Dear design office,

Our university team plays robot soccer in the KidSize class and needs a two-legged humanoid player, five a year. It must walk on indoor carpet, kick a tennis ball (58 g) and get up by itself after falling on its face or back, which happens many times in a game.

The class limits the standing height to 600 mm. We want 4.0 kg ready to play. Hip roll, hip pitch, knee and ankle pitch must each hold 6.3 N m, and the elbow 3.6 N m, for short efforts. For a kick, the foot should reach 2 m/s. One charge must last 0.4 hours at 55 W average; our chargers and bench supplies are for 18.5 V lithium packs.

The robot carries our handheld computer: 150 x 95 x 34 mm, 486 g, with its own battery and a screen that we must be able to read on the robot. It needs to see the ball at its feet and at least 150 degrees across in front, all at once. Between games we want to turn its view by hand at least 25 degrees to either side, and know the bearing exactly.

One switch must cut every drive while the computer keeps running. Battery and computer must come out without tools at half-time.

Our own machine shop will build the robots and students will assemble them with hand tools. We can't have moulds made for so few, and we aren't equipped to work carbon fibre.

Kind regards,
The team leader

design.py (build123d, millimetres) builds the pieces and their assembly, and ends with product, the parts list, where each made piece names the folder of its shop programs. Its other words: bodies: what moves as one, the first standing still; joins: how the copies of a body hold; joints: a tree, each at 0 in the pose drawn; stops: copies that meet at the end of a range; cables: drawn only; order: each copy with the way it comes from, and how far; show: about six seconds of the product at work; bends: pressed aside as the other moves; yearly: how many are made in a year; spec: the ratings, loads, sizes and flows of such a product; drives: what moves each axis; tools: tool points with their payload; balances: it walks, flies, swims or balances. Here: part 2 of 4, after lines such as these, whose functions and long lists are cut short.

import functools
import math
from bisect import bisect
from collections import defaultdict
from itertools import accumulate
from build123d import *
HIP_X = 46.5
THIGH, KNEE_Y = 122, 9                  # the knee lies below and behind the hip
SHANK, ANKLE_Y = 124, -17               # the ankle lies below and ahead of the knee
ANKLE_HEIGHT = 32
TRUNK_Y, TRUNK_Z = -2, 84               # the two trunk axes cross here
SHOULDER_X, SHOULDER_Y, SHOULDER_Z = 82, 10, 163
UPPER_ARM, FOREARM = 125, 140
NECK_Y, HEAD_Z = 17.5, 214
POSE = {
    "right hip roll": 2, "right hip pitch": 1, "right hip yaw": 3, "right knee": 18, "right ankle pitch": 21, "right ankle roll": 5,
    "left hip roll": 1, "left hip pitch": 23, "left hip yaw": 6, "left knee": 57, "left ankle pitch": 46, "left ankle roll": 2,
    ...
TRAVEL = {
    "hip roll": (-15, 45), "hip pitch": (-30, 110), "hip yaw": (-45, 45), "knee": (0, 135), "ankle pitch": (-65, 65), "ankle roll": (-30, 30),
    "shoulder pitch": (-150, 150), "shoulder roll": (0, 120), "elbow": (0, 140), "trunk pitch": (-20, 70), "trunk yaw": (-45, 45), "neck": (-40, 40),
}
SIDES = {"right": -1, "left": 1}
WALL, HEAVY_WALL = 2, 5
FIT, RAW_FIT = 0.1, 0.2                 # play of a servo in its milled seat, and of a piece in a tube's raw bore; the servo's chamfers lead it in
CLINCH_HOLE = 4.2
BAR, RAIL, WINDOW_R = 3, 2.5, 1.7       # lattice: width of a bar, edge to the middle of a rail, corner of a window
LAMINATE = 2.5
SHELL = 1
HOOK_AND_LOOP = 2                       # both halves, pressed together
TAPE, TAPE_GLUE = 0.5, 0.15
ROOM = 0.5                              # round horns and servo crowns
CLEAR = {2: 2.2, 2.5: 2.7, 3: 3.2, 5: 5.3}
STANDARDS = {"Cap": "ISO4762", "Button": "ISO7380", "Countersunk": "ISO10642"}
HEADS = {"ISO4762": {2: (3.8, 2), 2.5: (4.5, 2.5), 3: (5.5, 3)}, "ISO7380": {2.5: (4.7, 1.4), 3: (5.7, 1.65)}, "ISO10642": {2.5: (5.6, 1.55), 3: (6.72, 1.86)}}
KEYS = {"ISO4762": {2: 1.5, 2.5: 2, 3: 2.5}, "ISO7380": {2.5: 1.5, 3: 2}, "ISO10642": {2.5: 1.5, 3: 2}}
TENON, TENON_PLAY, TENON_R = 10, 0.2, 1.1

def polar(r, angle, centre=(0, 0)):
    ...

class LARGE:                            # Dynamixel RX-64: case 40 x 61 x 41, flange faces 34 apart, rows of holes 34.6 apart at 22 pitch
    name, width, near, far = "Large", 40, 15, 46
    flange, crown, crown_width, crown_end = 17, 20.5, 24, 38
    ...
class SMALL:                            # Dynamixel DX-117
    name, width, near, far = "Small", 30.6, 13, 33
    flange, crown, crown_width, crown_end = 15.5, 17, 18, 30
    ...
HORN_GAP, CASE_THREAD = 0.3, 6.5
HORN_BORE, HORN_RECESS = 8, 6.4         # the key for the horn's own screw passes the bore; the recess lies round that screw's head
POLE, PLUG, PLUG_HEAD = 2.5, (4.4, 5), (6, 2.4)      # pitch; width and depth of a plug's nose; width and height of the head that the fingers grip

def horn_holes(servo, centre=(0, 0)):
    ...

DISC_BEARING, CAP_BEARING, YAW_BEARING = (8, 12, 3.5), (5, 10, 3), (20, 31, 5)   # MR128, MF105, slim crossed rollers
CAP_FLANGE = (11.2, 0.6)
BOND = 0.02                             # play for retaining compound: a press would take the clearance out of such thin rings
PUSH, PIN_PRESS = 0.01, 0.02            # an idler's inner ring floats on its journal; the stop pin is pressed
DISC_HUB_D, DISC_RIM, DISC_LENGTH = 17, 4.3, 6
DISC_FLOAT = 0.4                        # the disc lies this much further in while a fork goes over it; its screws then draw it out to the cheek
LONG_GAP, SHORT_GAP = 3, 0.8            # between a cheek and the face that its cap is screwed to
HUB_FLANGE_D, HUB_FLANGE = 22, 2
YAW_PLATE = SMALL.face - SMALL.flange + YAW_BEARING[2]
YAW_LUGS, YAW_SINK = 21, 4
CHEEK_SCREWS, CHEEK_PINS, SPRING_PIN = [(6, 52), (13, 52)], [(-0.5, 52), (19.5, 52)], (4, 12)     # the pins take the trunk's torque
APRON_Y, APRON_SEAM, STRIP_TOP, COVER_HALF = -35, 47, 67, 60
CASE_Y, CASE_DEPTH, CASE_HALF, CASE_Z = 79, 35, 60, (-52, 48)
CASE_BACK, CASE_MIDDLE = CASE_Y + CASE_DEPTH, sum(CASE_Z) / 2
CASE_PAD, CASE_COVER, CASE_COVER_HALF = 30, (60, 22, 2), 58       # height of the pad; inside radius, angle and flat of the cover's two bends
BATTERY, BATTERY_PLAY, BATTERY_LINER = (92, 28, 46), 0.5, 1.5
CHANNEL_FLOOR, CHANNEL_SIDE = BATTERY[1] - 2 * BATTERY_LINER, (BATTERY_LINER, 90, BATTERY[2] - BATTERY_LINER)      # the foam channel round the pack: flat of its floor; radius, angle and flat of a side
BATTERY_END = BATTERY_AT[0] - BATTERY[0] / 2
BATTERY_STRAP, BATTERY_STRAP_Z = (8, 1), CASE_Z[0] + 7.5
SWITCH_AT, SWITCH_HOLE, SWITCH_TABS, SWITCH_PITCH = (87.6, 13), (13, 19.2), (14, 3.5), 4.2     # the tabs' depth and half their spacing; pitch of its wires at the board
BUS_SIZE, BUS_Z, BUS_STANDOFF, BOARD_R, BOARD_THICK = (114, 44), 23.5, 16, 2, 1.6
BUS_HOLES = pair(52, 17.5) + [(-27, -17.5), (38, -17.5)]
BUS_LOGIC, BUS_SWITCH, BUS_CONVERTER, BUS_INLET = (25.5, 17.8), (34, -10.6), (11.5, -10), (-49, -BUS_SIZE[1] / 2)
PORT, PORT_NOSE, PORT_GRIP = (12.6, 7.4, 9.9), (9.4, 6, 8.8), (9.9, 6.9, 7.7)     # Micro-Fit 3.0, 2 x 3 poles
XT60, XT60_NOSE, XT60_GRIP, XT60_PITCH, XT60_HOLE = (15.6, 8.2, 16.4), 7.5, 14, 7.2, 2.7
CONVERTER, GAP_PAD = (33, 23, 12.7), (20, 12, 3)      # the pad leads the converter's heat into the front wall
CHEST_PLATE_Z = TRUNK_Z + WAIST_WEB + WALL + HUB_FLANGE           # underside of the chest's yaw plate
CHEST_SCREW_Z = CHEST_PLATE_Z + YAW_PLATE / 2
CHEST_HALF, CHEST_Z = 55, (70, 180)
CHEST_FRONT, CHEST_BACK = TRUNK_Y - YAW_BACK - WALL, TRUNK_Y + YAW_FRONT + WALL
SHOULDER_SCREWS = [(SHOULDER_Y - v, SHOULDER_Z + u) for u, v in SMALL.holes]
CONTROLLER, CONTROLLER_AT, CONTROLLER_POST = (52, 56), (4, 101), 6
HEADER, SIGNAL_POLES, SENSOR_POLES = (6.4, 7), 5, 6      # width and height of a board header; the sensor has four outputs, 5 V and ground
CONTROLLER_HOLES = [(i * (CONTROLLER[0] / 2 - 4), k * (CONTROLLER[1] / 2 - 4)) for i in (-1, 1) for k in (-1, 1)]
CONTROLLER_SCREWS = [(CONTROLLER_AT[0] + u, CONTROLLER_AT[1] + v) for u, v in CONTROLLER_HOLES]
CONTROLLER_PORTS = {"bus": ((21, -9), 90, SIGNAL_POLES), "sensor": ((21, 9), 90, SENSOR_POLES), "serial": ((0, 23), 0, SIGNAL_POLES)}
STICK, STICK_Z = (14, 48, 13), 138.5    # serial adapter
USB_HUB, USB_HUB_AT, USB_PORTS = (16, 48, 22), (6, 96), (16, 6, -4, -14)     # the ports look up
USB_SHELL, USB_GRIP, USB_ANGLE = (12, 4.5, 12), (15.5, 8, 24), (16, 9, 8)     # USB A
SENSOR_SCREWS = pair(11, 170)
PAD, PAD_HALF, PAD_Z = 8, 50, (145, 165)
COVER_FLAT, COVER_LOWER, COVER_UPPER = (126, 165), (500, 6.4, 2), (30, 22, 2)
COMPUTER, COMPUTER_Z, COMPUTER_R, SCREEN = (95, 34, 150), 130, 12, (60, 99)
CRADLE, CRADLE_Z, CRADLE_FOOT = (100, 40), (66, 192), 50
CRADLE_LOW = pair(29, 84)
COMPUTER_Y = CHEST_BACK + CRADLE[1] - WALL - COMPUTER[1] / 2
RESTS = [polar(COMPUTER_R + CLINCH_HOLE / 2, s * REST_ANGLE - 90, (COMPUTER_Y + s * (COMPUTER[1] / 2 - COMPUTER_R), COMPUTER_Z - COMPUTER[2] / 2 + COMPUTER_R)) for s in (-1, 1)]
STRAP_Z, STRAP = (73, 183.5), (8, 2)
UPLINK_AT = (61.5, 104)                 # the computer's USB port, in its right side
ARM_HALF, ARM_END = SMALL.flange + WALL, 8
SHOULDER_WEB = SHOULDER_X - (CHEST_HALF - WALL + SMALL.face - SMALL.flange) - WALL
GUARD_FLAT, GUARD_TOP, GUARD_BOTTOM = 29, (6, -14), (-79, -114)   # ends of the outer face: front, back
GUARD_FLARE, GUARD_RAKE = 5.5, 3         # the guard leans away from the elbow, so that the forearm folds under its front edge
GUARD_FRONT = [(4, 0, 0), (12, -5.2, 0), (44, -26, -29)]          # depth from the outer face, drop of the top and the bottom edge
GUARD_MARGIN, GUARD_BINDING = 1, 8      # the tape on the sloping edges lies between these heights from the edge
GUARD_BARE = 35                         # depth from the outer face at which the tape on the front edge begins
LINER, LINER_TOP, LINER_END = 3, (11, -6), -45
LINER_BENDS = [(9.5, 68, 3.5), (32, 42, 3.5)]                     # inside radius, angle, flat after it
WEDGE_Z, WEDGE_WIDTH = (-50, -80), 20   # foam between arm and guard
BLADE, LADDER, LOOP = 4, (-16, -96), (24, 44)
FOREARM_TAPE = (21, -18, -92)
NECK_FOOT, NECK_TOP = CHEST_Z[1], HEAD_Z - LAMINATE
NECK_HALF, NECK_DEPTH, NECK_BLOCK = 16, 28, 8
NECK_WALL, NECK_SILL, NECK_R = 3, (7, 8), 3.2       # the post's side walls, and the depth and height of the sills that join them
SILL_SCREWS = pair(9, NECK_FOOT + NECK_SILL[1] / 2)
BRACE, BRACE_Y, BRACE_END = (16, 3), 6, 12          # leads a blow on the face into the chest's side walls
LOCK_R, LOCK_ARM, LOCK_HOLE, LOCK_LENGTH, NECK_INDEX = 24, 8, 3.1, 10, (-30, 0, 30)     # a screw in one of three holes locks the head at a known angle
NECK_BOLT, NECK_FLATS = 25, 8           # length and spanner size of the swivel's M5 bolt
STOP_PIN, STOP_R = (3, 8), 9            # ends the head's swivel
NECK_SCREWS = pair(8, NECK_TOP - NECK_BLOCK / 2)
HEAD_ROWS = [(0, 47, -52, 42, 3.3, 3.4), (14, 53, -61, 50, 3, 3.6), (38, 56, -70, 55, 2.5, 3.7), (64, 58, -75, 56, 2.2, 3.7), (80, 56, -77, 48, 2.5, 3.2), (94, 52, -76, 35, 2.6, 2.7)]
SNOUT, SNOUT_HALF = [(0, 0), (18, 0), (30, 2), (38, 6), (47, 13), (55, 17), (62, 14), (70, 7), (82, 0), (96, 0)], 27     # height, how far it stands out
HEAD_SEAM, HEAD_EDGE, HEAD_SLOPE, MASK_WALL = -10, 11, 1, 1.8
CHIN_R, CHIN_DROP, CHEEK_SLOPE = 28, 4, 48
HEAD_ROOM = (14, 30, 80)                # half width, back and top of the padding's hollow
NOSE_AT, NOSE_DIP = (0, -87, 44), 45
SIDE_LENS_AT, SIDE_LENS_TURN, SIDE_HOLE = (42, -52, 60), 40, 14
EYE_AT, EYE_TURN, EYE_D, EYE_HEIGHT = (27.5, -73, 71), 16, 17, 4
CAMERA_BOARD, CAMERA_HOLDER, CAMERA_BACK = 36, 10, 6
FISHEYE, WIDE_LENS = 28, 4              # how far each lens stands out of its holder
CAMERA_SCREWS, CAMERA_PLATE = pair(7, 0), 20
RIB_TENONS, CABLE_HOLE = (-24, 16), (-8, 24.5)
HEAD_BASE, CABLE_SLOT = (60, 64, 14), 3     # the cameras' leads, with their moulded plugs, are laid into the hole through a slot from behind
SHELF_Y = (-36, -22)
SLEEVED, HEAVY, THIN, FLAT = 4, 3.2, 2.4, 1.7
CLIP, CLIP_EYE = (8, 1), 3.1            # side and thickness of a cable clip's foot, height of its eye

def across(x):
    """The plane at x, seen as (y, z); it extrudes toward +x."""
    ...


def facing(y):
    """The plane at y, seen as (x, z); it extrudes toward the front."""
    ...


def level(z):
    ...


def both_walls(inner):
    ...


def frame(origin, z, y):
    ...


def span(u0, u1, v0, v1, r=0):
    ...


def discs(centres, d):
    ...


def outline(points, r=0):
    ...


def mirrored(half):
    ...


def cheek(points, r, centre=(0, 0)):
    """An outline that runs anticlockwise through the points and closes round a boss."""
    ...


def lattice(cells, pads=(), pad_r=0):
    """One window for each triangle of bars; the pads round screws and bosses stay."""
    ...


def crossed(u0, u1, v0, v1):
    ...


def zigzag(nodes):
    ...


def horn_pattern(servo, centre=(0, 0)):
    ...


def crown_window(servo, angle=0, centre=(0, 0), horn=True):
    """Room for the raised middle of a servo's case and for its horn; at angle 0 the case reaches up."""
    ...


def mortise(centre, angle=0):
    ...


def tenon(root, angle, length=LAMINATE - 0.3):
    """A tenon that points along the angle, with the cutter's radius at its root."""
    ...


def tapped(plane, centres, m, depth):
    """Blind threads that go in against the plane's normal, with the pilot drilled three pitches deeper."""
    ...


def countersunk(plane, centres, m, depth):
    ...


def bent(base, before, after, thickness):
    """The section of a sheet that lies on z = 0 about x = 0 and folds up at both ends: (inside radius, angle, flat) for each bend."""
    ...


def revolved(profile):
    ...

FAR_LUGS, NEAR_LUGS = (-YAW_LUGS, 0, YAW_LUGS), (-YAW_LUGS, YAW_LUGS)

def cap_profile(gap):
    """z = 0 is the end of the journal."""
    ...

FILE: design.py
def make_case_end():
    """Seen as (y, z). It stops the pack, and holds the switch in a notch."""
    (y, z), (width, height), inset = SWITCH_AT, SWITCH_HOLE, WALL + FIT / 2
    with BuildPart() as end:
        with BuildSketch():
            add(span(CASE_Y + inset, CASE_BACK - inset, CASE_Z[0] + inset, CASE_Z[1] - inset, 1))
            add(span(CASE_Y, y + width / 2, z - height / 2, z + height / 2), mode=Mode.SUBTRACT)
            add(discs([(y + width / 2 - 0.7, z + s * (height / 2 - 0.7)) for s in (-1, 1)], 2 * TENON_R), mode=Mode.SUBTRACT)
        extrude(amount=LAMINATE)
    return end.part


def make_battery_liner():
    with BuildPart() as liner:
        extrude(bent(CHANNEL_FLOOR, [CHANNEL_SIDE], [CHANNEL_SIDE], BATTERY_LINER), BATTERY[0] / 2, dir=(0, 1, 0), both=True)
    return liner.part


def make_case_pad():
    with BuildPart() as pad:
        with BuildSketch():
            add(span(BATTERY_END - 4, 4 - BATTERY_END, -CASE_PAD / 2, CASE_PAD / 2, 3))
        extrude(amount=PAD)
    return pad.part


def make_case_cover():
    """x runs up from the middle of the flat that lies on the pad."""
    with BuildPart() as cover:
        extrude(bent(CASE_PAD, [CASE_COVER], [CASE_COVER], SHELL), CASE_COVER_HALF, dir=(0, 1, 0), both=True)
    return cover.part


# ================================================================ chest
def sill_lug():
    """What the chest's front and back walls raise to meet the neck post."""
    return span(-NECK_HALF, NECK_HALF, NECK_FOOT - 3, NECK_FOOT + NECK_SILL[1], 2)


def make_chest_frame():
    inner, (z0, z1) = CHEST_HALF - WALL, CHEST_Z
    front, back, rail, belt = CHEST_FRONT + RAIL, CHEST_BACK - RAIL, inner - 0.5, STICK_Z - 8
    lugs, notch = YAW_LUGS + 6, (BRACE_END + RAW_FIT) / 2
    with BuildPart() as chest:
        for plane, holes in zip(both_walls(inner), (CONTROLLER_SCREWS, ())):
            with BuildSketch(plane):
                add(span(CHEST_FRONT, CHEST_BACK, z0, z1))
                add(span(BRACE_Y - notch - 8, BRACE_Y + notch + 8, z1 - 3, z1 + BRACE[1], 2))     # jaws for the end of the neck's brace
                add(span(BRACE_Y - notch, BRACE_Y + notch, z1, z1 + BRACE[1]), mode=Mode.SUBTRACT)
                add(discs([(BRACE_Y + s * (notch - 1.2), z1) for s in (-1, 1)], 2.8), mode=Mode.SUBTRACT)
                add(crown_window(SMALL, 90, (SHOULDER_Y, SHOULDER_Z)), mode=Mode.SUBTRACT)
                add(lattice(crossed(front, back, z0 + RAIL, belt), CONTROLLER_SCREWS, 5.5), mode=Mode.SUBTRACT)
                add(discs(SHOULDER_SCREWS, CLEAR[2]), mode=Mode.SUBTRACT)
                if holes:
                    add(discs(holes, CLEAR[2.5]), mode=Mode.SUBTRACT)
            extrude(amount=WALL)
        upper = [cell for s in (-1, 1) for cell in zigzag([(s * lugs, z1 - RAIL), (s * rail, z1 - RAIL), (s * lugs, CHEST_PLATE_Z + RAIL), (s * rail, CHEST_PLATE_Z + RAIL)])]
        # the front wall ends above the waist, which turns under it
        with BuildSketch(facing(CHEST_FRONT + WALL)):
            add(span(-inner, inner, CHEST_PLATE_Z, z1))
            add(lattice(upper), mode=Mode.SUBTRACT)
            add(sill_lug())
            add(discs(SILL_SCREWS, CLEAR[3]), mode=Mode.SUBTRACT)
            add(discs([(x, CHEST_SCREW_Z) for x in NEAR_LUGS], CLEAR[2.5]), mode=Mode.SUBTRACT)
            add(discs(SENSOR_SCREWS, CLEAR[2]), mode=Mode.SUBTRACT)
        extrude(amount=WALL)
        with BuildSketch(facing(CHEST_BACK)):
            add(span(-inner, inner, z0, z1))
            add(lattice(upper + crossed(-rail, rail, z0 + RAIL, CHEST_PLATE_Z - 0.5), CRADLE_LOW, 6), mode=Mode.SUBTRACT)
            add(lattice(crossed(-lugs, lugs, CHEST_PLATE_Z + YAW_PLATE, z1 - RAIL), SILL_SCREWS, 8), mode=Mode.SUBTRACT)
            add(sill_lug())
            add(discs(SILL_SCREWS, CLEAR[3]), mode=Mode.SUBTRACT)
            add(discs([(x, CHEST_SCREW_Z) for x in FAR_LUGS], CLEAR[2.5]), mode=Mode.SUBTRACT)
            add(discs(CRADLE_LOW, CLINCH_HOLE), mode=Mode.SUBTRACT)
        extrude(amount=WALL)
    return chest.part


def make_cradle():
    """Open to the back: the computer stands on four studs, and two straps hold it to the front wall."""
    inner, (z0, z1) = CRADLE[0] / 2 - WALL, CRADLE_Z
    y0, y1, rail = CHEST_BACK, COMPUTER_Y + COMPUTER[1] / 2 - ROOM, inner - 0.5
    screws = [(x, CHEST_SCREW_Z) for x in FAR_LUGS] + CRADLE_LOW
    first, last = STRAP_Z[0] + STRAP[0], STRAP_Z[1] - STRAP[0]
    heights = [first, *[first + k * (last - first) / 4 for k in range(5)], last]
    with BuildPart() as cradle:
        with BuildSketch(*both_walls(inner)):
            add(span(y0, y0 + 10, z0, z1))
            add(span(y0 + WALL, y1, CRADLE_FOOT, z1, 3))
            add(lattice(zigzag([(y1 - RAIL if k % 2 else y0 + RAIL, z) for k, z in enumerate(heights)])), mode=Mode.SUBTRACT)
            for z in STRAP_Z:
                add(span(y0 + WALL, y0 + WALL + STRAP[1] + 1, z - STRAP[0] / 2 - 1.5, z + STRAP[0] / 2 + 1.5, 1.4), mode=Mode.SUBTRACT)
            add(discs(RESTS, CLINCH_HOLE), mode=Mode.SUBTRACT)
        extrude(amount=WALL)
        with BuildSketch(facing(y0 + WALL)):
            add(span(-inner, inner, z0, z1))
            add(lattice(crossed(-rail, rail, z0 + RAIL, CHEST_SCREW_Z - 2) + crossed(-rail, rail, CHEST_SCREW_Z + 2, z1 - RAIL), CRADLE_LOW + SILL_SCREWS, 6), mode=Mode.SUBTRACT)
            add(discs(screws, CLEAR[2.5]), mode=Mode.SUBTRACT)
        extrude(amount=WALL)
        add(countersunk(Plane((0, y0 + WALL, 0), (-1, 0, 0), (0, 1, 0)), SILL_SCREWS, 3, WALL), mode=Mode.SUBTRACT)
    return cradle.part


def make_chest_pad():
    with BuildPart() as pad:
        with BuildSketch():
            add(span(-PAD_HALF, PAD_HALF, *PAD_Z, 3))
        extrude(amount=PAD)
    return pad.part


CHEST_BINDING = (COVER_UPPER[0] + SHELL, 4.5, 0.6)       # it follows the cover's upper bend for a few degrees


def make_chest_binding():
    with BuildPart() as binding:
        extrude(bent(COVER_UPPER[2], [CHEST_BINDING], [], TAPE), COVER_HALF, dir=(0, 1, 0), both=True)
    return binding.part


def make_chest_cover():
    """x runs up from the middle of the flat that lies on the pad."""
    with BuildPart() as cover:
        extrude(bent(COVER_FLAT[1] - COVER_FLAT[0], [COVER_LOWER], [COVER_UPPER], SHELL), COVER_HALF, dir=(0, 1, 0), both=True)
    return cover.part


# ================================================================ arms
def make_shoulder_fork():
    r, out = SMALL.horn_d / 2, -SHOULDER_WEB - WALL
    with BuildPart() as fork:
        with BuildSketch(across(out)):
            add(span(-SMALL.face, SMALL.face, -r, r))
            add(horn_pattern(SMALL), mode=Mode.SUBTRACT)
        extrude(amount=WALL)
        for y, holes in ((-SMALL.face, horn_pattern(SMALL)), (SMALL.face + WALL, discs([(0, 0)], CAP_BEARING[1] + BOND))):
            with BuildSketch(facing(y)):
                add(cheek([(out, r), (out, -r)], r))
                add(holes, mode=Mode.SUBTRACT)
            extrude(amount=WALL)
    return fork.part


ROLL_SCREWS = [(u, -v) for u, v in SMALL.holes]
ELBOW_SCREWS = [(u, v - UPPER_ARM) for u, v in SMALL.holes]


def arm_seat(servo_z, way):
    """The slot for the servo whose axis lies at that height, and whose case reaches that way."""
    half = SMALL.flange + FIT / 2
    return span(-half, half, servo_z - way * ARM_END, servo_z + way * (SMALL.far + 3), 3.2)


def make_upper_arm():
    """Each end is slotted to a fork; the two forks stand at right angles."""
    top, bottom, rail = -ARM_END, ARM_END - UPPER_ARM, SMALL.flange - 0.5
    high, low = -SMALL.far - 5, SMALL.far + 5 - UPPER_ARM
    cells = zigzag([(rail, high), (-rail, high), (rail, (high + low) / 2), (-rail, low), (rail, low)])
    with BuildPart() as arm:
        with BuildSketch(*both_walls(SMALL.flange)):
            add(span(-ARM_HALF, ARM_HALF, bottom, top))
            add(crown_window(SMALL, 0, (0, -UPPER_ARM)), mode=Mode.SUBTRACT)
            add(lattice(cells), mode=Mode.SUBTRACT)
            add(discs(ELBOW_SCREWS, CLEAR[2]), mode=Mode.SUBTRACT)
        extrude(amount=WALL)
        with BuildSketch(facing(-SMALL.flange), facing(ARM_HALF)):
            add(span(-SMALL.flange, SMALL.flange, bottom, top))
            add(crown_window(SMALL, 180), mode=Mode.SUBTRACT)
            add(lattice(cells), mode=Mode.SUBTRACT)
            add(discs(ROLL_SCREWS, CLEAR[2]), mode=Mode.SUBTRACT)
        extrude(amount=WALL)
        for plane, seat in ((Plane.YZ, arm_seat(0, -1)), (Plane.XZ, arm_seat(-UPPER_ARM, 1))):
            with BuildSketch(plane):
                add(seat)
            extrude(amount=ARM_HALF, both=True, mode=Mode.SUBTRACT)
    return arm.part


GUARD_BENDS = [(r + LINER, angle, flat) for r, angle, flat in LINER_BENDS]
GUARD_BINDING_BENDS = [(r + SHELL, angle, flat) for r, angle, flat in GUARD_BENDS]
GUARD_AT = Pos(ARM_HALF + ROOM, 0, -ARM_END) * Rot(0, -GUARD_FLARE, 0) * Rot(GUARD_RAKE, 0, 0) * Pos(LINER + SHELL, 0, ARM_END)     # outer face of the left guard


def sleeve(bends, thickness, top, bottom):
    """A sheet bent round the left arm: x runs to the front, y up, z toward the body. Both ends slope across the outer face."""
    half = GUARD_FLAT / 2
    with BuildPart() as sheet:
        extrude(Pos(0, -150) * bent(GUARD_FLAT, bends, bends, thickness), 200, dir=(0, 1, 0))
        with BuildSketch():
            Polygon((50, top[0]), (half, top[0]), (-half, top[1]), (-50, top[1]), (-50, bottom[1]), (-half, bottom[1]), (half, bottom[0]), (50, bottom[0]), align=None)
        extrude(amount=60, mode=Mode.INTERSECT)
    return sheet.part


def make_left_arm_liner():
    """Its top stands out of the guard as the shoulder pad."""
    return sleeve(LINER_BENDS, LINER, LINER_TOP, (LINER_END, LINER_END))


def make_right_arm_liner():
    return mirror(make_left_arm_liner(), Plane.YZ)


def guard_sheet(bends, thickness, inset=0):
    """A sleeve with the guard's edges, the upper and the lower one set in by the inset."""
    half, reach, (front, back), hem = GUARD_FLAT / 2, GUARD_FRONT[-1][0], (z - inset for z in GUARD_TOP), [z + inset for z in GUARD_BOTTOM]
    with BuildPart() as sheet:
        add(sleeve(bends, thickness, (front, back), (hem[1], hem[1])))
        with BuildSketch(level(0)):
            Polygon((-half, hem[1]), (half, hem[1]), (half, hem[0]), align=None)
        extrude(amount=thickness, mode=Mode.SUBTRACT)
        with BuildSketch(across(half)):
            Polygon(*[(front + top, z) for z, top, _ in GUARD_FRONT], (front, reach), align=None)
            Polygon((hem[1], 0), (hem[0], 0), *[(hem[0] + bottom, z) for z, _, bottom in GUARD_FRONT], (hem[1], reach), align=None)
        extrude(amount=30, mode=Mode.SUBTRACT)
    return sheet.part


def make_left_arm_guard():
    return guard_sheet(GUARD_BENDS, SHELL)


def make_right_arm_guard():
    return mirror(make_left_arm_guard(), Plane.YZ)


def make_left_arm_binding():
    """It runs along the upper, the front and the lower edge."""
    with BuildPart() as bare:
        add(guard_sheet(GUARD_BINDING_BENDS, TAPE, GUARD_BINDING))
        with Locations((0, 0, GUARD_BARE)):
            Box(100, 300, 20, align=(Align.MIN, Align.CENTER, Align.MIN), mode=Mode.SUBTRACT)
    with BuildPart() as binding:
        add(guard_sheet(GUARD_BINDING_BENDS, TAPE, GUARD_MARGIN))
        add(bare.part, mode=Mode.SUBTRACT)
    return binding.part


def make_right_arm_binding():
    return mirror(make_left_arm_binding(), Plane.YZ)


def make_guard_wedge():
    """Seen from the front, with x = 0 on the arm."""
    tilt = math.radians(GUARD_FLARE)
    with BuildPart() as wedge:
        with BuildSketch():
            Polygon(*[(HOOK_AND_LOOP, z) for z in WEDGE_Z], *[(ROOM + LINER / math.cos(tilt) - (z + ARM_END) * math.tan(tilt), z) for z in WEDGE_Z[::-1]], align=None)
        extrude(amount=WEDGE_WIDTH / 2, both=True)
    return wedge.part


def make_forearm():
    r, rung = SMALL.horn_d / 2, (LADDER[1] - LADDER[0]) / 3
    loop = (0, LOOP[1] / 2 - FOREARM)
    with BuildPart() as forearm:
        with BuildSketch():
            add(cheek([(-r + 1, LADDER[1] + 8), (-r + 4, LADDER[1] - 6), (r - 4, LADDER[1] - 6), (r - 1, LADDER[1] + 8)], r))
            with Locations(loop):
                SlotOverall(LOOP[1], LOOP[0], rotation=90)
                SlotOverall(LOOP[1] - 8, LOOP[0] - 8, rotation=90, mode=Mode.SUBTRACT)
            for k in range(3):
                add(span(-r + 6, r - 6, LADDER[0] + k * rung, LADDER[0] + (k + 1) * rung + BAR, 3.5), mode=Mode.SUBTRACT)
            add(horn_pattern(SMALL), mode=Mode.SUBTRACT)
        extrude(amount=BLADE)
    return forearm.part


def make_forearm_tape():
    width, top, bottom = FOREARM_TAPE
    with BuildPart() as tape:
        with BuildSketch():
            add(span(-width / 2, width / 2, top, bottom, 0.5))
        extrude(amount=TAPE)
    return tape.part


# ================================================================ neck and head
NECK_FRONT, NECK_BACK = CHEST_FRONT + WALL + RAW_FIT / 2, CHEST_BACK - WALL - RAW_FIT / 2


def neck_side():
    sill = NECK_FOOT + NECK_SILL[1]
    with BuildSketch() as side:
        Polygon((NECK_FRONT, NECK_FOOT), (NECK_BACK, NECK_FOOT), (NECK_BACK, NECK_TOP), (NECK_Y - NECK_DEPTH / 2, NECK_TOP), (NECK_FRONT + NECK_SILL[0] + 3, sill), (NECK_FRONT, sill), align=None)
        fillet(side.vertices().group_by(Axis.X)[1], 5.5)
    return side.sketch


def make_neck_post():
    """Two side walls that reach from the chest's front wall to its back wall, joined by two sills below and two bars above."""
    y0, y1 = NECK_FRONT, NECK_BACK
    inner, bar, seat = NECK_HALF - NECK_WALL, NECK_Y - NECK_DEPTH / 2, (NECK_DEPTH + FIT) / 2 - WALL
    sill, ledge, groove = NECK_FOOT + NECK_SILL[1], NECK_TOP - NECK_BLOCK, (BRACE[0] + RAW_FIT) / 2
    with BuildPart() as post:
        with BuildSketch(Plane.YZ):
            add(neck_side())
            add(span(BRACE_Y - groove, BRACE_Y + groove, NECK_FOOT, NECK_FOOT + BRACE[1]), mode=Mode.SUBTRACT)
            add(span(NECK_Y - LOCK_ARM / 2 - NECK_R, NECK_Y + LOCK_ARM / 2 + NECK_R, ledge, NECK_TOP), mode=Mode.SUBTRACT)
        extrude(amount=NECK_HALF, both=True)
        with BuildSketch(level(sill)):
            add(span(-inner, inner, y0 - 10, bar, NECK_R))
            add(span(-inner, inner, NECK_Y - seat, NECK_Y + seat, NECK_R))
        extrude(amount=NECK_TOP - sill, mode=Mode.SUBTRACT)
        with BuildSketch(level(NECK_FOOT)):
            add(span(-inner, inner, y0 + NECK_SILL[0], y1 - NECK_SILL[0], NECK_R))
        extrude(amount=ledge - NECK_FOOT, mode=Mode.SUBTRACT)
        with BuildSketch(facing(y1)):
            add(span(-inner, inner, sill, ledge, NECK_R))
        extrude(amount=NECK_SILL[0], mode=Mode.SUBTRACT)
        with BuildSketch(facing(y1)):
            add(discs(NECK_SCREWS, CLEAR[2.5]))
            add(discs(SILL_SCREWS, 3))
        extrude(amount=y1 - y0, mode=Mode.SUBTRACT)
    return post.part


def make_neck_brace():
    """Lies in the groove under the post; its ends lie in the jaws of the chest's side walls."""
    shoulder = CHEST_HALF - WALL - RAW_FIT
    with BuildPart() as brace:
        with BuildSketch():
            Rectangle(2 * shoulder, BRACE[0])
            Rectangle(2 * CHEST_HALF, BRACE_END)
        extrude(amount=BRACE[1])
    return brace.part


def make_neck_block():
    """z = 0 is its top, on the neck's axis. Its arms lie on the post's side walls, and the longer one takes the lock screw."""
    half = NECK_DEPTH / 2 - WALL
    with BuildPart() as block:
        with BuildSketch():
            RectangleRounded(2 * half, 2 * half, 2.6)
            add(span(-NECK_HALF, LOCK_R + LOCK_ARM / 2, -LOCK_ARM / 2, LOCK_ARM / 2, 0.5))
            fillet([v for v in vertices() if math.dist((abs(v.X), abs(v.Y)), (half, LOCK_ARM / 2)) < 0.01], NECK_R)
            Circle(5.1 / 2, mode=Mode.SUBTRACT)
            add(discs([(LOCK_R, 0)], 3), mode=Mode.SUBTRACT)
        extrude(amount=-NECK_BLOCK)
        with BuildSketch():
            add(discs([(0, -STOP_R)], STOP_PIN[0] - PIN_PRESS))
        extrude(amount=-NECK_BLOCK, mode=Mode.SUBTRACT)
        for s in (-1, 1):
            add(tapped(Plane((0, s * half, 0), (-s, 0, 0), (0, s, 0)), [(x, z - NECK_TOP) for x, z in NECK_SCREWS], 2.5, 7), mode=Mode.SUBTRACT)
    return block.part


def make_head_base():
    with BuildPart() as base:
        with BuildSketch():
            RectangleRounded(*HEAD_BASE)
            Circle(CLEAR[5] / 2, mode=Mode.SUBTRACT)
            add(discs([CABLE_HOLE], 9), mode=Mode.SUBTRACT)
            add(span(CABLE_HOLE[0] - CABLE_SLOT / 2, CABLE_HOLE[0] + CABLE_SLOT / 2, CABLE_HOLE[1], HEAD_BASE[1] / 2), mode=Mode.SUBTRACT)
            add(discs([polar(LOCK_R, -angle) for angle in NECK_INDEX], LOCK_HOLE), mode=Mode.SUBTRACT)
            low, high = TRAVEL["neck"]
            SlotArc(CenterArc((0, 0), STOP_R, low - 90 + 0.6, high - low - 1.2), STOP_PIN[0] + 0.2, mode=Mode.SUBTRACT)
            for y in RIB_TENONS:
                add(mortise((0, y), 90), mode=Mode.SUBTRACT)
        extrude(amount=-LAMINATE)
    return base.part


# Each camera's frame: z along its line of sight from the front of its board, x through its two screws.
NOSE_WAY = Vector(0, *polar(1, 180 + NOSE_DIP))
CAMERAS = {"middle": frame(Vector(NOSE_AT) - NOSE_WAY * (FISHEYE + CAMERA_HOLDER), NOSE_WAY, NOSE_WAY.cross(Vector(1, 0, 0)))}
for side, s in SIDES.items():
    way = Vector(*polar(1, s * SIDE_LENS_TURN - 90))
    CAMERAS[side] = frame(Vector(s * SIDE_LENS_AT[0], *SIDE_LENS_AT[1:]) - way * (WIDE_LENS + CAMERA_HOLDER), way, way.cross(Vector(0, 0, 1)))
CAMERA_SEATS = {name: (at * Pos(0, 0, -CAMERA_BACK - LAMINATE)).position for name, at in CAMERAS.items()}
EYES = [frame((s * EYE_AT[0], *EYE_AT[1:]), (*polar(1, s * EYE_TURN - 90), 0), (0, 0, 1)) for s in (-1, 1)]
SHELF_Z, SHELF_JOINT = SIDE_LENS_AT[2], sum(SHELF_Y) / 2


def make_head_rib():
    """Stands in the middle of the head, seen as (y, z), and holds the nose camera. Its notch keeps the swivel's bolt from turning."""
    seat, half = tuple(CAMERA_SEATS["middle"])[1:], CAMERA_PLATE / 2 - 0.5
    lower, upper = polar(half, NOSE_DIP - 90, seat), polar(half, NOSE_DIP + 90, seat)
    front, slot, jaw = SHELF_Y[0], (LAMINATE + TENON_PLAY) / 2, (NECK_FLATS + TENON_PLAY) / 2
    with BuildPart() as rib:
        with BuildSketch():
            Polygon((-33, 0), (25, 0), (25, 14), (-16, 74), polar(9, NOSE_DIP, upper), upper, lower, (front, lower[1]), (front, 40), align=None)
            for root, angle in [(seat, 180 + NOSE_DIP), *[((y, 0), -90) for y in RIB_TENONS]]:
                add(tenon(root, angle))
            add(span(front - 5, SHELF_JOINT + 1.2, SHELF_Z - slot, SHELF_Z + slot, 1.2), mode=Mode.SUBTRACT)
            add(span(-jaw, jaw, -3, 6, 1.2), mode=Mode.SUBTRACT)
            add(outline([(-26, 18), (13, 18), (-9, 50), (-28, 50)], 4), mode=Mode.SUBTRACT)
        extrude(amount=LAMINATE / 2, both=True)
    return rib.part


def make_head_shelf():
    """Crosses the rib and holds the two side cameras."""
    seat, half, slot = tuple(CAMERA_SEATS["left"])[:2], CAMERA_PLATE / 2 - 0.5, (LAMINATE + TENON_PLAY) / 2
    outer, inner = polar(half, SIDE_LENS_TURN, seat), polar(-half, SIDE_LENS_TURN, seat)
    with BuildPart() as shelf:
        with BuildSketch():
            add(outline(mirrored([(polar(8, SIDE_LENS_TURN + 90, inner)[0], SHELF_Y[0]), inner, outer, (outer[0] - 7, SHELF_Y[1])])))
            for s in (-1, 1):
                add(tenon((s * seat[0], seat[1]), s * SIDE_LENS_TURN - 90))
            add(span(-slot, slot, SHELF_JOINT - 1.2, SHELF_Y[1] + 5, 1.2), mode=Mode.SUBTRACT)
        extrude(amount=LAMINATE / 2, both=True)
    return shelf.part


def make_camera_plate():
    with BuildPart() as plate:
        with BuildSketch():
            RectangleRounded(CAMERA_PLATE, CAMERA_PLATE, 2)
            add(mortise((0, 0), 90), mode=Mode.SUBTRACT)
            add(discs(CAMERA_SCREWS, CLEAR[2]), mode=Mode.SUBTRACT)
        extrude(amount=LAMINATE)
    return plate.part


def head_section(z, half, front, back, n_front, n_back, snout):
    """The head's outline at one height: two superellipses that meet on the seam, the front one drawn out to the snout."""
    edges = []
    for deep, power, out, count in ((front - HEAD_SEAM, n_front, snout, 22), (back - HEAD_SEAM, n_back, 0, 12)):
        turns = [k * math.pi / 400 for k in range(401)]
        fine = [Vector(half * math.copysign(abs(math.cos(t)) ** (2 / power), math.cos(t)), deep * (math.sin(t) ** (2 / power) if 0 < k < 400 else 0)) for k, t in enumerate(turns)]
        run = [0, *accumulate((b - a).length for a, b in zip(fine, fine[1:]))]
        spots = [(bisect(run, s := run[-1] * k / count) - 1, s) for k in range(1, count)]
        points = [fine[0], *(fine[i] + (fine[i + 1] - fine[i]) * ((s - run[i]) / (run[i + 1] - run[i])) for i, s in spots), fine[-1]]
        points = [p - Vector(0, out * max(1 - (p.X / SNOUT_HALF) ** 2, 0) ** 2) for p in points]
        ways = [Vector(0, math.copysign(run[-1] / count, way * deep), 0) for way in (1, -1)]
        edges.append(Edge.make_spline(points, ways, parameters=list(range(count + 1)), scale=False))
    return Pos(0, HEAD_SEAM, z) * Rot(HEAD_SLOPE * max(z / HEAD_ROWS[-1][0], 0) ** 3, 0, 0) * Wire(edges)


def row_at(rows, z):
    """The sizes at any height, on a smooth curve through the rows."""
    k = min(max(bisect([r[0] for r in rows], z) - 1, 0), len(rows) - 2)
    before, a, b, after = (rows[min(max(i, 0), len(rows) - 1)] for i in range(k - 1, k + 3))
    h = b[0] - a[0]
    t = (z - a[0]) / h
    return [(1 + 2 * t) * (1 - t) ** 2 * a[i] + t * (1 - t) ** 2 * h * (b[i] - before[i]) / (b[0] - before[0])
            + t * t * (3 - 2 * t) * b[i] + t * t * (t - 1) * h * (after[i] - a[i]) / (after[0] - a[0]) for i in range(1, len(a))]


@functools.cache
def head_skin(wall=0):
    """The head's outer body, or with wall the room inside it, which is open below."""
    crown = HEAD_ROWS[-1][0] - HEAD_EDGE
    rows = [(z - (z == 0 and wall > 0), wall) for z in range(0, crown - 2, 4)]
    rows += [(crown + (HEAD_EDGE - wall) * math.sin(math.radians(a)), HEAD_EDGE - (HEAD_EDGE - wall) * math.cos(math.radians(a))) for a in (5, 27, 47, 66, 84)]
    sections = []
    for z, inset in rows:
        half, front, back, *full = row_at(HEAD_ROWS, z)
        sections.append(head_section(z, half - inset, front + inset, back - inset, *full, row_at(SNOUT, z)[0] * (1 - wall / 8)))
    return Solid.make_loft(sections)


def face_shield():
    """What the mask covers, seen from the front: it narrows to the chin."""
    jaw = polar(CHIN_R, CHEEK_SLOPE - 90, (0, CHIN_R - CHIN_DROP))
    temple = polar(90, CHEEK_SLOPE, jaw)
    with BuildSketch() as shield:
        add(outline(mirrored([jaw, temple, (temple[0], 120)])))
        add(discs([(0, CHIN_R - CHIN_DROP)], 2 * CHIN_R))
    return shield.sketch


def make_head_padding():
    with BuildPart() as padding:
        add(head_skin())
        with BuildSketch(facing(HEAD_SEAM + 1)):
            add(face_shield())
        extrude(amount=100, mode=Mode.SUBTRACT)
        with BuildSketch(facing(HEAD_ROOM[1])):
            add(span(-HEAD_ROOM[0], HEAD_ROOM[0], -20, HEAD_ROOM[2], 11))
        extrude(amount=40, mode=Mode.SUBTRACT)
    return padding.part


def make_face_mask():
    nose = Plane(CAMERAS["middle"] * Pos(0, 0, FISHEYE + CAMERA_HOLDER - 4))
    down, up = (Align.CENTER, Align.CENTER, Align.MAX), (Align.CENTER, Align.CENTER, Align.MIN)
    with BuildPart() as mask:
        add(head_skin())
        with Locations(*EYES):
            Cylinder(EYE_D / 2 - 0.5, 6, align=down)
            Cylinder(EYE_D / 2 + 0.2, 10, align=up, mode=Mode.SUBTRACT)
        add(head_skin(MASK_WALL), mode=Mode.SUBTRACT)
        with BuildSketch(facing(HEAD_SEAM + 1)):
            add(face_shield())
        extrude(amount=100, mode=Mode.INTERSECT)
        with Locations(nose):
            Cylinder(12.5, 10, align=up, mode=Mode.SUBTRACT)
            Cylinder(11.5, 4.5, align=down, mode=Mode.SUBTRACT)
            Cylinder(7.5, 20, align=down, mode=Mode.SUBTRACT)
        with Locations(*[CAMERAS[side] * Pos(0, 0, CAMERA_HOLDER) for side in SIDES]):
            Cylinder(SIDE_HOLE / 2, 20, align=up, mode=Mode.SUBTRACT)
    return mask.part


# ================================================================ bought parts
def keyed(length, width, tight=0):
    """The section of a plug's nose, keyed by one bevelled corner."""
    u, v = (length + tight) / 2, (width + tight) / 2
    return outline([(-u, -v), (u, -v), (u, v - 1.2), (u - 1.2, v), (-u, v)])

def plug_shape(poles, tight=0):
    return keyed(poles * POLE + 0.4, PLUG[0], tight)


def socket(servo, side):
    """The mouth of the bus socket in one side of a servo; z points out of it."""
    return frame((side * servo.width / 2, *servo.socket), (side, 0, 0), (0, 0, 1))


def servo_case(servo):
    half = servo.width / 2
    with BuildPart() as case:
        with BuildSketch():
            add(span(-half, half, -servo.near, servo.far))
        extrude(amount=servo.flange, both=True)
        chamfer(case.edges(), 1)
        with BuildSketch():
            add(span(-servo.crown_width / 2, servo.crown_width / 2, 0, servo.crown_end, 2))
            Circle(servo.horn_d / 2 + 1, mode=Mode.SUBTRACT)
        extrude(amount=servo.crown, both=True)
        with BuildSketch(level(-servo.flange * 0.6), level(servo.flange * 0.4)):     # seams of the two covers
            add(span(-half, half, -servo.near, servo.far))
            add(span(1.1 - half, half - 1.1, 1.1 - servo.near, servo.far - 1.1), mode=Mode.SUBTRACT)
        extrude(amount=0.4, mode=Mode.SUBTRACT)
        with BuildSketch(level(servo.flange - CASE_THREAD), level(-servo.flange)):
            add(discs(servo.holes, servo.m))
        extrude(amount=CASE_THREAD, mode=Mode.SUBTRACT)
        with BuildSketch(level(servo.flange - 6)):                                   # bearing of the output shaft
            Circle(4.03)
        extrude(amount=6, mode=Mode.SUBTRACT)
        with BuildSketch(Plane(socket(servo, -1)), Plane(socket(servo, 1))):
            add(plug_shape(4))
        extrude(amount=-PLUG[1], mode=Mode.SUBTRACT)
    return case.part


def make_large_servo():
    floor = DISC_LENGTH + DISC_FLOAT + 0.4 - LARGE.face
    with BuildPart() as case:
        add(servo_case(LARGE))
        with BuildSketch(level(floor)):
            Circle(DISC_HUB_D / 2 + ROOM)
        extrude(amount=-2.5, mode=Mode.SUBTRACT)
        r = DISC_BEARING[0] / 2                                                       # axle of the idler
        add(revolved([(0, floor), (r + 0.6, floor), (r + 0.6, floor - 0.4), (r, floor - 0.4), (r, 0.3 - LARGE.crown), (r - 0.3, -LARGE.crown), (0, -LARGE.crown)]))
    return case.part


SMALL_BOSS = SMALL.face - LONG_GAP


def make_small_servo():
    with BuildPart() as case:
        add(servo_case(SMALL))
        with BuildSketch(level(-SMALL.flange)):
            Circle(4)
        extrude(amount=SMALL.flange - SMALL_BOSS)
        with BuildSketch(level(-SMALL_BOSS)):
            Circle(3 / 2)
        extrude(amount=CASE_THREAD, mode=Mode.SUBTRACT)
    return case.part


def all_horn_holes(servo):
    return [polar(servo.horn_circle / 2, a) for a in range(0, 360, 45)]


def horn(servo):
    r, under, top = servo.horn_d / 2, servo.flange + HORN_GAP, servo.face
    with BuildPart() as disc:
        add(revolved([(0, servo.flange - 5.9), (4, servo.flange - 5.9), (4, under), (r, under), (r, top - 0.3), (r - 0.3, top), (HORN_RECESS / 2, top), (HORN_RECESS / 2, top - 2), (2.4, top - 2), (2.4, top - 0.3), (0, top - 0.3)]))
        with BuildSketch(level(top)):
            add(discs(all_horn_holes(servo), servo.m))
        extrude(amount=under - top, mode=Mode.SUBTRACT)
    return disc.part


def make_plug(poles):
    """z = 0 is the mouth of its socket. The lead leaves the head sideways, and lies flat."""
    with BuildPart() as plug:
        extrude(plug_shape(poles, 0.04), -PLUG[1])
        extrude(span(-poles * POLE / 2 - 0.7, poles * POLE / 2 + 0.7, -PLUG_HEAD[0] / 2, PLUG_HEAD[0] / 2, 0.8), PLUG_HEAD[1])
    return plug.part


def make_signal_socket(poles):
    with BuildPart() as header:
        Box((poles + 1) * POLE, *HEADER, align=(Align.CENTER, Align.CENTER, Align.MIN))
        extrude(Pos(0, 0, HEADER[1]) * plug_shape(poles), PLUG[1], dir=(0, 0, -1), mode=Mode.SUBTRACT)
    return header.part


def make_loom_socket():
    with BuildPart() as header:
        Box(*PORT, align=(Align.CENTER, Align.CENTER, Align.MIN))
        extrude(Pos(0, 0, PORT[2]) * keyed(*PORT_NOSE[:2]), PORT_NOSE[2], dir=(0, 0, -1), mode=Mode.SUBTRACT)
    return header.part


def make_loom_plug():
    """z = 0 is the mouth of its socket."""
    with BuildPart() as plug:
        extrude(keyed(*PORT_NOSE[:2], 0.04), PORT_NOSE[2], dir=(0, 0, -1))
        Box(*PORT_GRIP, align=(Align.CENTER, Align.CENTER, Align.MIN))
        with BuildSketch(Plane.YZ):                  # latch
            add(span(PORT_GRIP[1] / 2, PORT[1] / 2 + 1, 1, 2.5))
            add(span(PORT[1] / 2 + 0.6, PORT[1] / 2 + 1.6, -4, PORT_GRIP[2] - 1))
        extrude(amount=1.7, both=True)
    return plug.part


def make_converter():
    length, width, height = CONVERTER
    with BuildPart() as module:
        extrude(span(-length / 2, length / 2, -width / 2, width / 2, 1), 5)
        extrude(span(-12, 12, -8, 8, 1), height)       # choke and transistors, under their heat plate
    return module.part


def usb_shell(tight=0):
    return span(-(USB_SHELL[0] + tight) / 2, (USB_SHELL[0] + tight) / 2, -(USB_SHELL[1] + tight) / 2, (USB_SHELL[1] + tight) / 2, 0.5)


def make_usb_plug(grip):
    """z = 0 is the mouth of its port."""
    with BuildPart() as plug:
        extrude(usb_shell(0.04), -USB_SHELL[2])
        extrude(span(-grip[0] / 2, grip[0] / 2, -grip[1] / 2, grip[1] / 2, 2), grip[2])
    return plug.part


def make_usb_hub():
    """z = 0 is the face with the ports."""
    with BuildPart() as hub:
        with Locations((0, 0, -USB_HUB[2] / 2)):
            add(block(*USB_HUB))
        with BuildSketch():
            with Locations(*[(0, y) for y in USB_PORTS]):
                add(usb_shell())
        extrude(amount=-USB_SHELL[2], mode=Mode.SUBTRACT)
    return hub.part


def make_spring_pin():
    d, length = SPRING_PIN
    with BuildPart() as pin:
        add(revolved([(d / 2 - 0.8, 0), (d / 2, 0), (d / 2, 0.7 - length), (d / 2 - 0.3, -length), (d / 2 - 0.8, -length)]))
        extrude(span(0, d, -0.3, 0.3), -length, mode=Mode.SUBTRACT)
    return pin.part


def make_clinch_nut(m):
    return revolved([(m / 2, -0.9), (CLINCH_HOLE / 2, -0.9), (CLINCH_HOLE / 2, 0), (3.15, 0), (3.15, 1.5), (m / 2, 1.5)])


def ring(bore, outside, width):
    return revolved([(bore / 2, 0), (outside / 2, 0), (outside / 2, width), (bore / 2, width)])


def inner_ring(size):
    return ring(size[0], size[0] + (size[1] - size[0]) / 3, size[2])


def outer_ring(size):
    return ring(size[0] + (size[1] - size[0]) / 3 + 0.1, size[1], size[2])


def make_flanged_outer_ring():
    with BuildPart() as race:
        add(outer_ring(CAP_BEARING))
        with Locations((0, 0, CAP_BEARING[2] - CAP_FLANGE[1])):
            add(ring(CAP_BEARING[1], *CAP_FLANGE))
    return race.part


def make_screw(name):
    kind, _, size = name.split()
    standard = STANDARDS[kind]
    m, length = (float(v) for v in size[1:].split("x"))
    (d, k), r = HEADS[standard][m], m / 2
    shank = [(0, -length), (r - 0.25, -length), (r, 0.25 - length)]
    head = {"ISO4762": [(r, 0), (d / 2, 0), (d / 2, k - 0.2), (d / 2 - 0.2, k), (0, k)],
            "ISO7380": [(r, 0), (d / 2, 0), (d / 2, 0.15 * k), (0.38 * d, 0.7 * k), (0.22 * d, k), (0, k)],
            "ISO10642": [(r, -k), (d / 2, 0), (0, 0)]}[standard]
    with BuildPart() as screw:
        add(revolved(shank + head))
        with BuildSketch(level(head[-1][1])):
            RegularPolygon(KEYS[standard][m] / 2, 6, major_radius=False)
        extrude(amount=-0.55 * k, mode=Mode.SUBTRACT)
    return screw.part


def make_nut(m, flats, height):
    with BuildPart() as nut:
        with BuildSketch():
            RegularPolygon(flats / 2, 6, major_radius=False)
            Circle(m / 2, mode=Mode.SUBTRACT)
        extrude(amount=height)
    return nut.part


def make_neck_bolt():
    with BuildPart() as bolt:
        with BuildSketch():
            RegularPolygon(NECK_FLATS / 2, 6, major_radius=False)
        extrude(amount=3.5)
        add(revolved([(0, -NECK_BOLT), (1.9, -NECK_BOLT), (2.5, 0.6 - NECK_BOLT), (2.5, 0), (0, 0)]))
    return bolt.part


def make_lock_nut():
    with BuildPart() as nut:
        add(make_nut(5, NECK_FLATS, 4.7))
        add(revolved([(2.5, 4.7), (3.75, 4.7), (3.2, 6.2), (2.5, 6.2)]))
    return nut.part


def make_stop_pin():
    d, length = STOP_PIN
    return revolved([(0, 0), (d / 2 - 0.2, 0), (d / 2, 0.5), (d / 2, length - 0.3), (d / 2 - 0.2, length), (0, length)])


def block(x, y, z, r=1):
    with BuildPart() as part:
        Box(x, y, z)
        fillet(part.edges(), r)
    return part.part


def make_switch():
    with BuildPart() as switch:
        Box(19, 12.7, 11, align=(Align.CENTER, Align.CENTER, Align.MAX))
        Box(21, 15, 2, align=(Align.CENTER, Align.CENTER, Align.MIN))
        with BuildSketch(Plane.XZ):
            Polygon((-8.3, 2), (8.3, 2), (8.3, 5), (0, 3), (-8.3, 3), align=None)
        extrude(amount=5, both=True)
        with Locations(*[(s * SWITCH_TABS[1], 0, -SWITCH_TABS[0]) for s in (-1, 1)]):
            Box(0.8, 4.8, 6)
    return switch.part


def xt60(inset=0):
    """The section of the battery's connector, keyed by its two bevelled corners."""
    u, v = XT60[0] / 2 - inset, XT60[1] / 2 - inset
    return outline([(u, -v), (u, v), (2.5 - u, v), (-u, v - 2.5), (-u, 2.5 - v), (2.5 - u, -v)])


def make_battery_socket():
    """z = 0 is its mouth."""
    with BuildPart() as socket:
        extrude(xt60(), XT60[2], dir=(0, 0, -1))
        extrude(xt60(0.8), XT60_NOSE, dir=(0, 0, -1), mode=Mode.SUBTRACT)
    return socket.part


def make_battery_plug():
    with BuildPart() as plug:
        extrude(xt60(0.78), XT60_NOSE, dir=(0, 0, -1))
        extrude(xt60(0.2), XT60_GRIP, dir=(0, 0, 1))
    return plug.part


def hook_and_loop(half, bottom, top):
    with BuildPart() as tape:
        extrude(span(-half, half, bottom, top), HOOK_AND_LOOP)
    return tape.part


def make_cable_tie():
    """Goes across a bar of the wall under y = 0 and round the lead that lies on it."""
    with BuildPart() as tie:
        with BuildSketch():
            add(span(-5.3, 5.3, -WALL - 1, SLEEVED + 1, 1.5))
            add(span(-4.3, 4.3, -WALL, SLEEVED, 0.3), mode=Mode.SUBTRACT)
        extrude(amount=1.25, both=True)
        with Locations((6, 3)):
            Box(3.4, 4, 4)
    return tie.part


def make_cable_clip():
    """Stands on z = 0; the loom runs along y."""
    side, thick = CLIP
    with BuildPart() as clip:
        extrude(span(-side / 2, side / 2, -side / 2, side / 2, 1), thick)
        with BuildSketch(Plane.XZ):
            with Locations((0, CLIP_EYE)):
                Circle(SLEEVED / 2 + 0.8)
                Circle(SLEEVED / 2 + 0.05, mode=Mode.SUBTRACT)
        extrude(amount=1.5, both=True)
    return clip.part


def make_battery_strap():
    """Passes both walls, across the end of the pack and round the end of the case."""
    width, thick = BATTERY_STRAP
    with BuildPart() as strap:
        with BuildSketch():
            add(span(-CASE_HALF - thick, BATTERY_END, CASE_Y - thick, CASE_BACK + thick, thick))
            add(span(-CASE_HALF, BATTERY_END - thick, CASE_Y, CASE_BACK), mode=Mode.SUBTRACT)
        extrude(amount=width / 2, both=True)
    return strap.part


UPLINK = frame((-COMPUTER[0] / 2, *UPLINK_AT), (-1, 0, 0), (0, 1, 0))


def make_computer():
    width, depth, length = COMPUTER
    with BuildPart() as computer:
        with BuildSketch(Plane.YZ):
            RectangleRounded(depth, length, COMPUTER_R)
        extrude(amount=width / 2, both=True)
        chamfer(computer.faces().filter_by(Axis.X).edges(), 1.5)
        with Locations((0, depth / 2, 0)):
            Box(SCREEN[0], 2, SCREEN[1], mode=Mode.SUBTRACT)
        with Locations(*[Location((x, 3 - depth / 2, length / 2 - 3), (-45, 0, 0)) for x in range(-24, 33, 3)]):     # vents
            Box(1.4, 9, 6, mode=Mode.SUBTRACT)
        with BuildSketch(Plane(Pos(0, -COMPUTER_Y, -COMPUTER_Z) * UPLINK)):
            add(usb_shell())
        extrude(amount=-USB_SHELL[2], mode=Mode.SUBTRACT)
    return computer.part


def make_screen():
    with BuildPart() as screen:
        with Locations((0, COMPUTER[1] / 2 - 0.5, 0)):
            Box(SCREEN[0], 1, SCREEN[1])
    return screen.part


def make_computer_strap():
    """Lies between the computer and the cradle's front wall, passes the side walls and closes behind."""
    half, depth, (width, thick) = CRADLE[0] / 2, COMPUTER[1] / 2, STRAP
    with BuildPart() as strap:
        with BuildSketch():
            RectangleRounded(2 * (half + thick), 2 * (depth + thick), thick)
            Rectangle(2 * half, 2 * depth, mode=Mode.SUBTRACT)
        extrude(amount=width / 2, both=True)
    return strap.part


def make_bus_board():
    with BuildPart() as board:
        with BuildSketch():
            RectangleRounded(*BUS_SIZE, BOARD_R)
            add(discs(BUS_HOLES, CLEAR[3]), mode=Mode.SUBTRACT)
            add(discs([(BUS_INLET[0] + s * XT60_PITCH / 2, BUS_INLET[1] + XT60[2]) for s in (-1, 1)], XT60_HOLE), mode=Mode.SUBTRACT)
        extrude(amount=BOARD_THICK)
    return board.part


def make_controller():
    """On four tapped posts that stand on z = 0."""
    top = CONTROLLER_POST + BOARD_THICK
    with BuildPart() as module:
        with BuildSketch():
            add(discs(CONTROLLER_HOLES, 5))
            add(discs(CONTROLLER_HOLES, 2.5), mode=Mode.SUBTRACT)
        extrude(amount=CONTROLLER_POST)
        with BuildSketch(level(CONTROLLER_POST)):
            RectangleRounded(*CONTROLLER, BOARD_R)
        extrude(amount=BOARD_THICK)
        with BuildSketch(level(top)):
            Rectangle(20, 20)
        extrude(amount=1.6)
        for at, turn, poles in CONTROLLER_PORTS.values():
            with Locations(Location((*at, top), turn)):
                add(make_signal_socket(poles))
    return module.part


def make_attitude_sensor():
    with BuildPart() as sensor:
        with BuildSketch():
            add(span(-15, 15, 152, 175, 2))
        extrude(amount=7)
        with BuildSketch():
            add(discs(SENSOR_SCREWS, 2))
        extrude(amount=5.5, mode=Mode.SUBTRACT)
    return sensor.part


def make_camera():
    """Board camera with an M12 x 0.5 lens holder."""
    with BuildPart() as camera:
        with BuildSketch():
            RectangleRounded(CAMERA_BOARD, CAMERA_BOARD, 4)
        extrude(amount=-BOARD_THICK)
        with BuildSketch():
            RectangleRounded(22, 22, 2)
        extrude(amount=-CAMERA_BACK)
        with BuildSketch():
            Circle(7.5)
            Circle(12 / 2, mode=Mode.SUBTRACT)
        extrude(amount=CAMERA_HOLDER)
        with BuildSketch(level(-CAMERA_BACK)):
            add(discs(CAMERA_SCREWS, 2))
        extrude(amount=4.5, mode=Mode.SUBTRACT)
    return camera.part


def make_wide_lens():
    return revolved([(0, -7), (6, -7), (6, WIDE_LENS), (4.5, WIDE_LENS), (4, WIDE_LENS - 1), (0, WIDE_LENS - 0.4)])


def make_fisheye_lens():
    top = FISHEYE
    return revolved([(0, -7), (6, -7), (6, 1), (7, 1), (7, top - 8), (11, top - 8), (11, top - 3.5), (12, top - 3.5), (12, top - 2.2), (11.3, top - 2.2), (11.3, top - 1.4),
                     (12, top - 1.4), (12, top), (9.5, top), (9, top - 1), (7, top), (4, top + 1), (0, top + 1.4)])


PUPIL_D, PUPIL_AT = 9.5, (0, -1.8)


def make_eye():
    with BuildPart() as eye:
        with BuildSketch():
            Circle(EYE_D / 2)
        extrude(amount=EYE_HEIGHT)
        fillet(eye.edges().group_by(Axis.Z)[-1], 1.8)
        with BuildSketch(level(EYE_HEIGHT)):
            add(discs([PUPIL_AT], PUPIL_D))
        extrude(amount=-1, mode=Mode.SUBTRACT)
    return eye.part


def make_pupil():
    with BuildPart() as pupil:
        with BuildSketch(level(EYE_HEIGHT)):
            add(discs([PUPIL_AT], PUPIL_D))
        extrude(amount=-1)
    return pupil.part


# ================================================================ links and joints
X, Y, Z = Vector(1, 0, 0), Vector(0, 1, 0), Vector(0, 0, 1)
ORIGIN = (0, 0, 0)

# name, the link that it is on, the link that it moves, where it lies on the first, its axis
AXES = [("trunk pitch", "pelvis", "waist", (0, TRUNK_Y, TRUNK_Z), X), ("trunk yaw", "waist", "chest", ORIGIN, Z), ("neck", "chest", "head", (0, NECK_Y, HEAD_Z), Z)]
for side, s in SIDES.items():
    AXES += [(f"{side} {name}", on if on in ("pelvis", "chest") else f"{side} {on}", f"{side} {moves}", at, axis) for name, on, moves, at, axis in [
        ("hip roll", "pelvis", "hip", (s * HIP_X, 0, 0), -s * Y), ("hip pitch", "hip", "hip fork", ORIGIN, -X), ("hip yaw", "hip fork", "thigh", ORIGIN, s * Z),
        ("knee", "thigh", "shank", (0, KNEE_Y, -THIGH), X), ("ankle pitch", "shank", "ankle", (0, ANKLE_Y, -SHANK), -X), ("ankle roll", "ankle", "foot", ORIGIN, s * Y),
        ("shoulder pitch", "chest", "shoulder", (s * SHOULDER_X, SHOULDER_Y, SHOULDER_Z), -X), ("shoulder roll", "shoulder", "arm", ORIGIN, -s * Y), ("elbow", "arm", "forearm", (0, 0, -UPPER_ARM), -X)]]

LINK = {"pelvis": Location()}
for name, on, moves, at, axis in AXES:
    LINK[moves] = LINK[on] * Pos(at) * Location(ORIGIN, tuple(axis), POSE[name])
    if moves == "chest":                # the chest's sizes count from the hips
        LINK[moves] *= Pos(0, -TRUNK_Y, -TRUNK_Z)
STANCE = Pos(-HIP_X, 0, ANKLE_HEIGHT) * Rot(0, 0, -POSE["right hip yaw"]) * LINK["right foot"].inverse()
LINK = {name: STANCE * at for name, at in LINK.items()}
LINK["lock screw"] = LINK["chest"]


def point(link, p):
    return [round(v, 4) for v in (LINK[link] * Pos(p)).position]


def way(link, v):
    return [round(v, 6) for v in (LINK[link] * Pos(v)).position - LINK[link].position]


# ================================================================ putting it together
PLACES, BODIES, JOINS, SERVOS, ORDER = defaultdict(list), {name: [] for name in LINK}, [], {}, []
FLIP = Rot(0, 180, 0)


def copy(piece, link, at=Location()):
    PLACES[piece].append(LINK[link] * at)
    BODIES[link].append(f"{piece}-{len(PLACES[piece])}")
    return BODIES[link][-1]


def z_of(at):
    return (at * Pos(0, 0, 1)).position - at.position


def put(steps, copies, link=None, side=None, travel=60, path=None):
    step = {"put": [copies] if isinstance(copies, str) else copies}
    if path:
        step["path"] = [way(link, move) for move in path]
    elif link:
        step |= {"from": way(link, side), "travel": travel}
    steps.append(step)
    return copies


def group(name):
    """Steps for something that is built aside; done() files them before the step that uses it."""
    return [name]


def done(steps):
    ORDER.append({"group": steps[0], "steps": steps[1:]})
    return "@" + steps[0]


def screws(steps, kind, link, at, centres, height, travel=None):
    """Screws whose heads bear at that height on the +z side of the frame."""
    return put(steps, [copy(kind, link, at * Pos(u, v, height)) for u, v in centres], link, z_of(at), travel or float(kind.split("x")[1]) + 1)


def bearing(name, inner_link, inner_at, outer_link, outer_at):
    return [copy(f"{name} inner ring", inner_link, inner_at), copy(f"{name} outer ring", outer_link, outer_at)]


MOUNTS, PLUGS = {}, {}


def push_in(steps, piece, link, mouth, host, *path):
    """A plug, held by its latch or by friction and undone by hand; the first move draws it from its socket."""
    JOINS.append([put(steps, copy(piece, link, mouth), link, path=[z_of(mouth) * path[0], *path[1:]]), host, "press"])
    return link, mouth


def plug(steps, joint, toward, *path):
    """A servo's one plug, in the socket that looks most nearly that way."""
    size, link, at = MOUNTS[joint]
    mouth = max((at * socket(size, side) for side in (-1, 1)), key=lambda mouth: z_of(mouth).dot(toward))
    PLUGS[joint] = push_in(steps, "Servo plug", link, mouth, SERVOS[joint][0], *(path or [20]))


def servo(joint, size, link, at, horn_link, horn_at, plugged=None, idler=False):
    """A servo with the idler disc on its back; both frames stand on the horn's axis, midway through the thickness of its case. A loom is plugged to it at once where the socket gets covered."""
    steps, MOUNTS[joint] = group(f"{joint} servo"), (size, link, at)
    SERVOS[joint] = put(steps, [copy(f"{size.name} servo", link, at), copy(f"{size.name} horn", horn_link, horn_at)])
    if plugged:
        plug(steps, joint, plugged)
    if idler:
        seat = Pos(0, 0, DISC_LENGTH - LARGE.face - DISC_BEARING[2])
        rings = put(steps, bearing("Disc bearing", link, at * seat, horn_link, horn_at * seat), link, -z_of(at), 10)
        disc = put(steps, copy("Idler disc", horn_link, horn_at * Pos(0, 0, -LARGE.face)), link, -z_of(at), 10)
        glue(rings[1], disc)
    return done(steps)


def cap_bearing(steps, cheek_copy, gap, cheek_link, cheek_at, link, at):
    """The flanged bearing of a cap idler, bonded into its cheek; both frames stand on the face that the cap is screwed to."""
    seat = Pos(0, 0, gap + WALL + CAP_FLANGE[1] - CAP_BEARING[2])
    rings = put(steps, bearing("Cap bearing", link, at * seat, cheek_link, cheek_at * seat), cheek_link, z_of(cheek_at), 8)
    glue(rings[1], cheek_copy)


def cap(steps, gap, link, at):
    piece, kind = ("Long idler cap", "Button screw M3x12") if gap == LONG_GAP else ("Short idler cap", "Button screw M3x8")
    put(steps, copy(piece, link, at), link, z_of(at), 10)
    screws(steps, kind, link, at, [(0, 0)], cap_profile(gap)[-1][1])


def yaw_joint(joint, link, at, horn_link, horn_at, web_piece, web, plugged):
    """A small servo on its plate, with the bearing that takes the limb's bending, the hub and the bracket on its horn."""
    motor, steps = servo(joint, SMALL, link, at, horn_link, horn_at, plugged), group(f"{joint} joint")
    out, face = z_of(at), Pos(0, 0, SMALL.face)
    plate = put(steps, copy("Yaw plate", link, at * Pos(0, 0, SMALL.flange)))
    rings = put(steps, bearing("Yaw bearing", horn_link, horn_at * face, link, at * face), link, out, 10)
    hub = put(steps, copy("Yaw hub", horn_link, horn_at * face), link, out, 10)
    put(steps, motor, link, -out, 20)   # the hub's pilot centres it on the bearing before its screws go in
    screws(steps, "Cap screw M2x10", link, at, SMALL.holes, SMALL.flange + YAW_PLATE - YAW_SINK)
    put(steps, copy(web_piece, horn_link), link, out, 20)
    screws(steps, f"Cap screw M2x{12 if web == WALL else 16}", horn_link, horn_at, horn_holes(SMALL), SMALL.face + YAW_BEARING[2] + HUB_FLANGE + web)
    glue(rings[0], hub)
    glue(rings[1], plate)
    return done(steps)


def glue(a, b):
    JOINS.append([a, b, "glue"])
    return a


def tie(steps, link, at, tube):
    steps.append({"put": [copy("Cable tie", link, at)], "in_place": "tied"})
    JOINS.append([*steps[-1]["put"], tube, "tie"])


CLIPS = {}
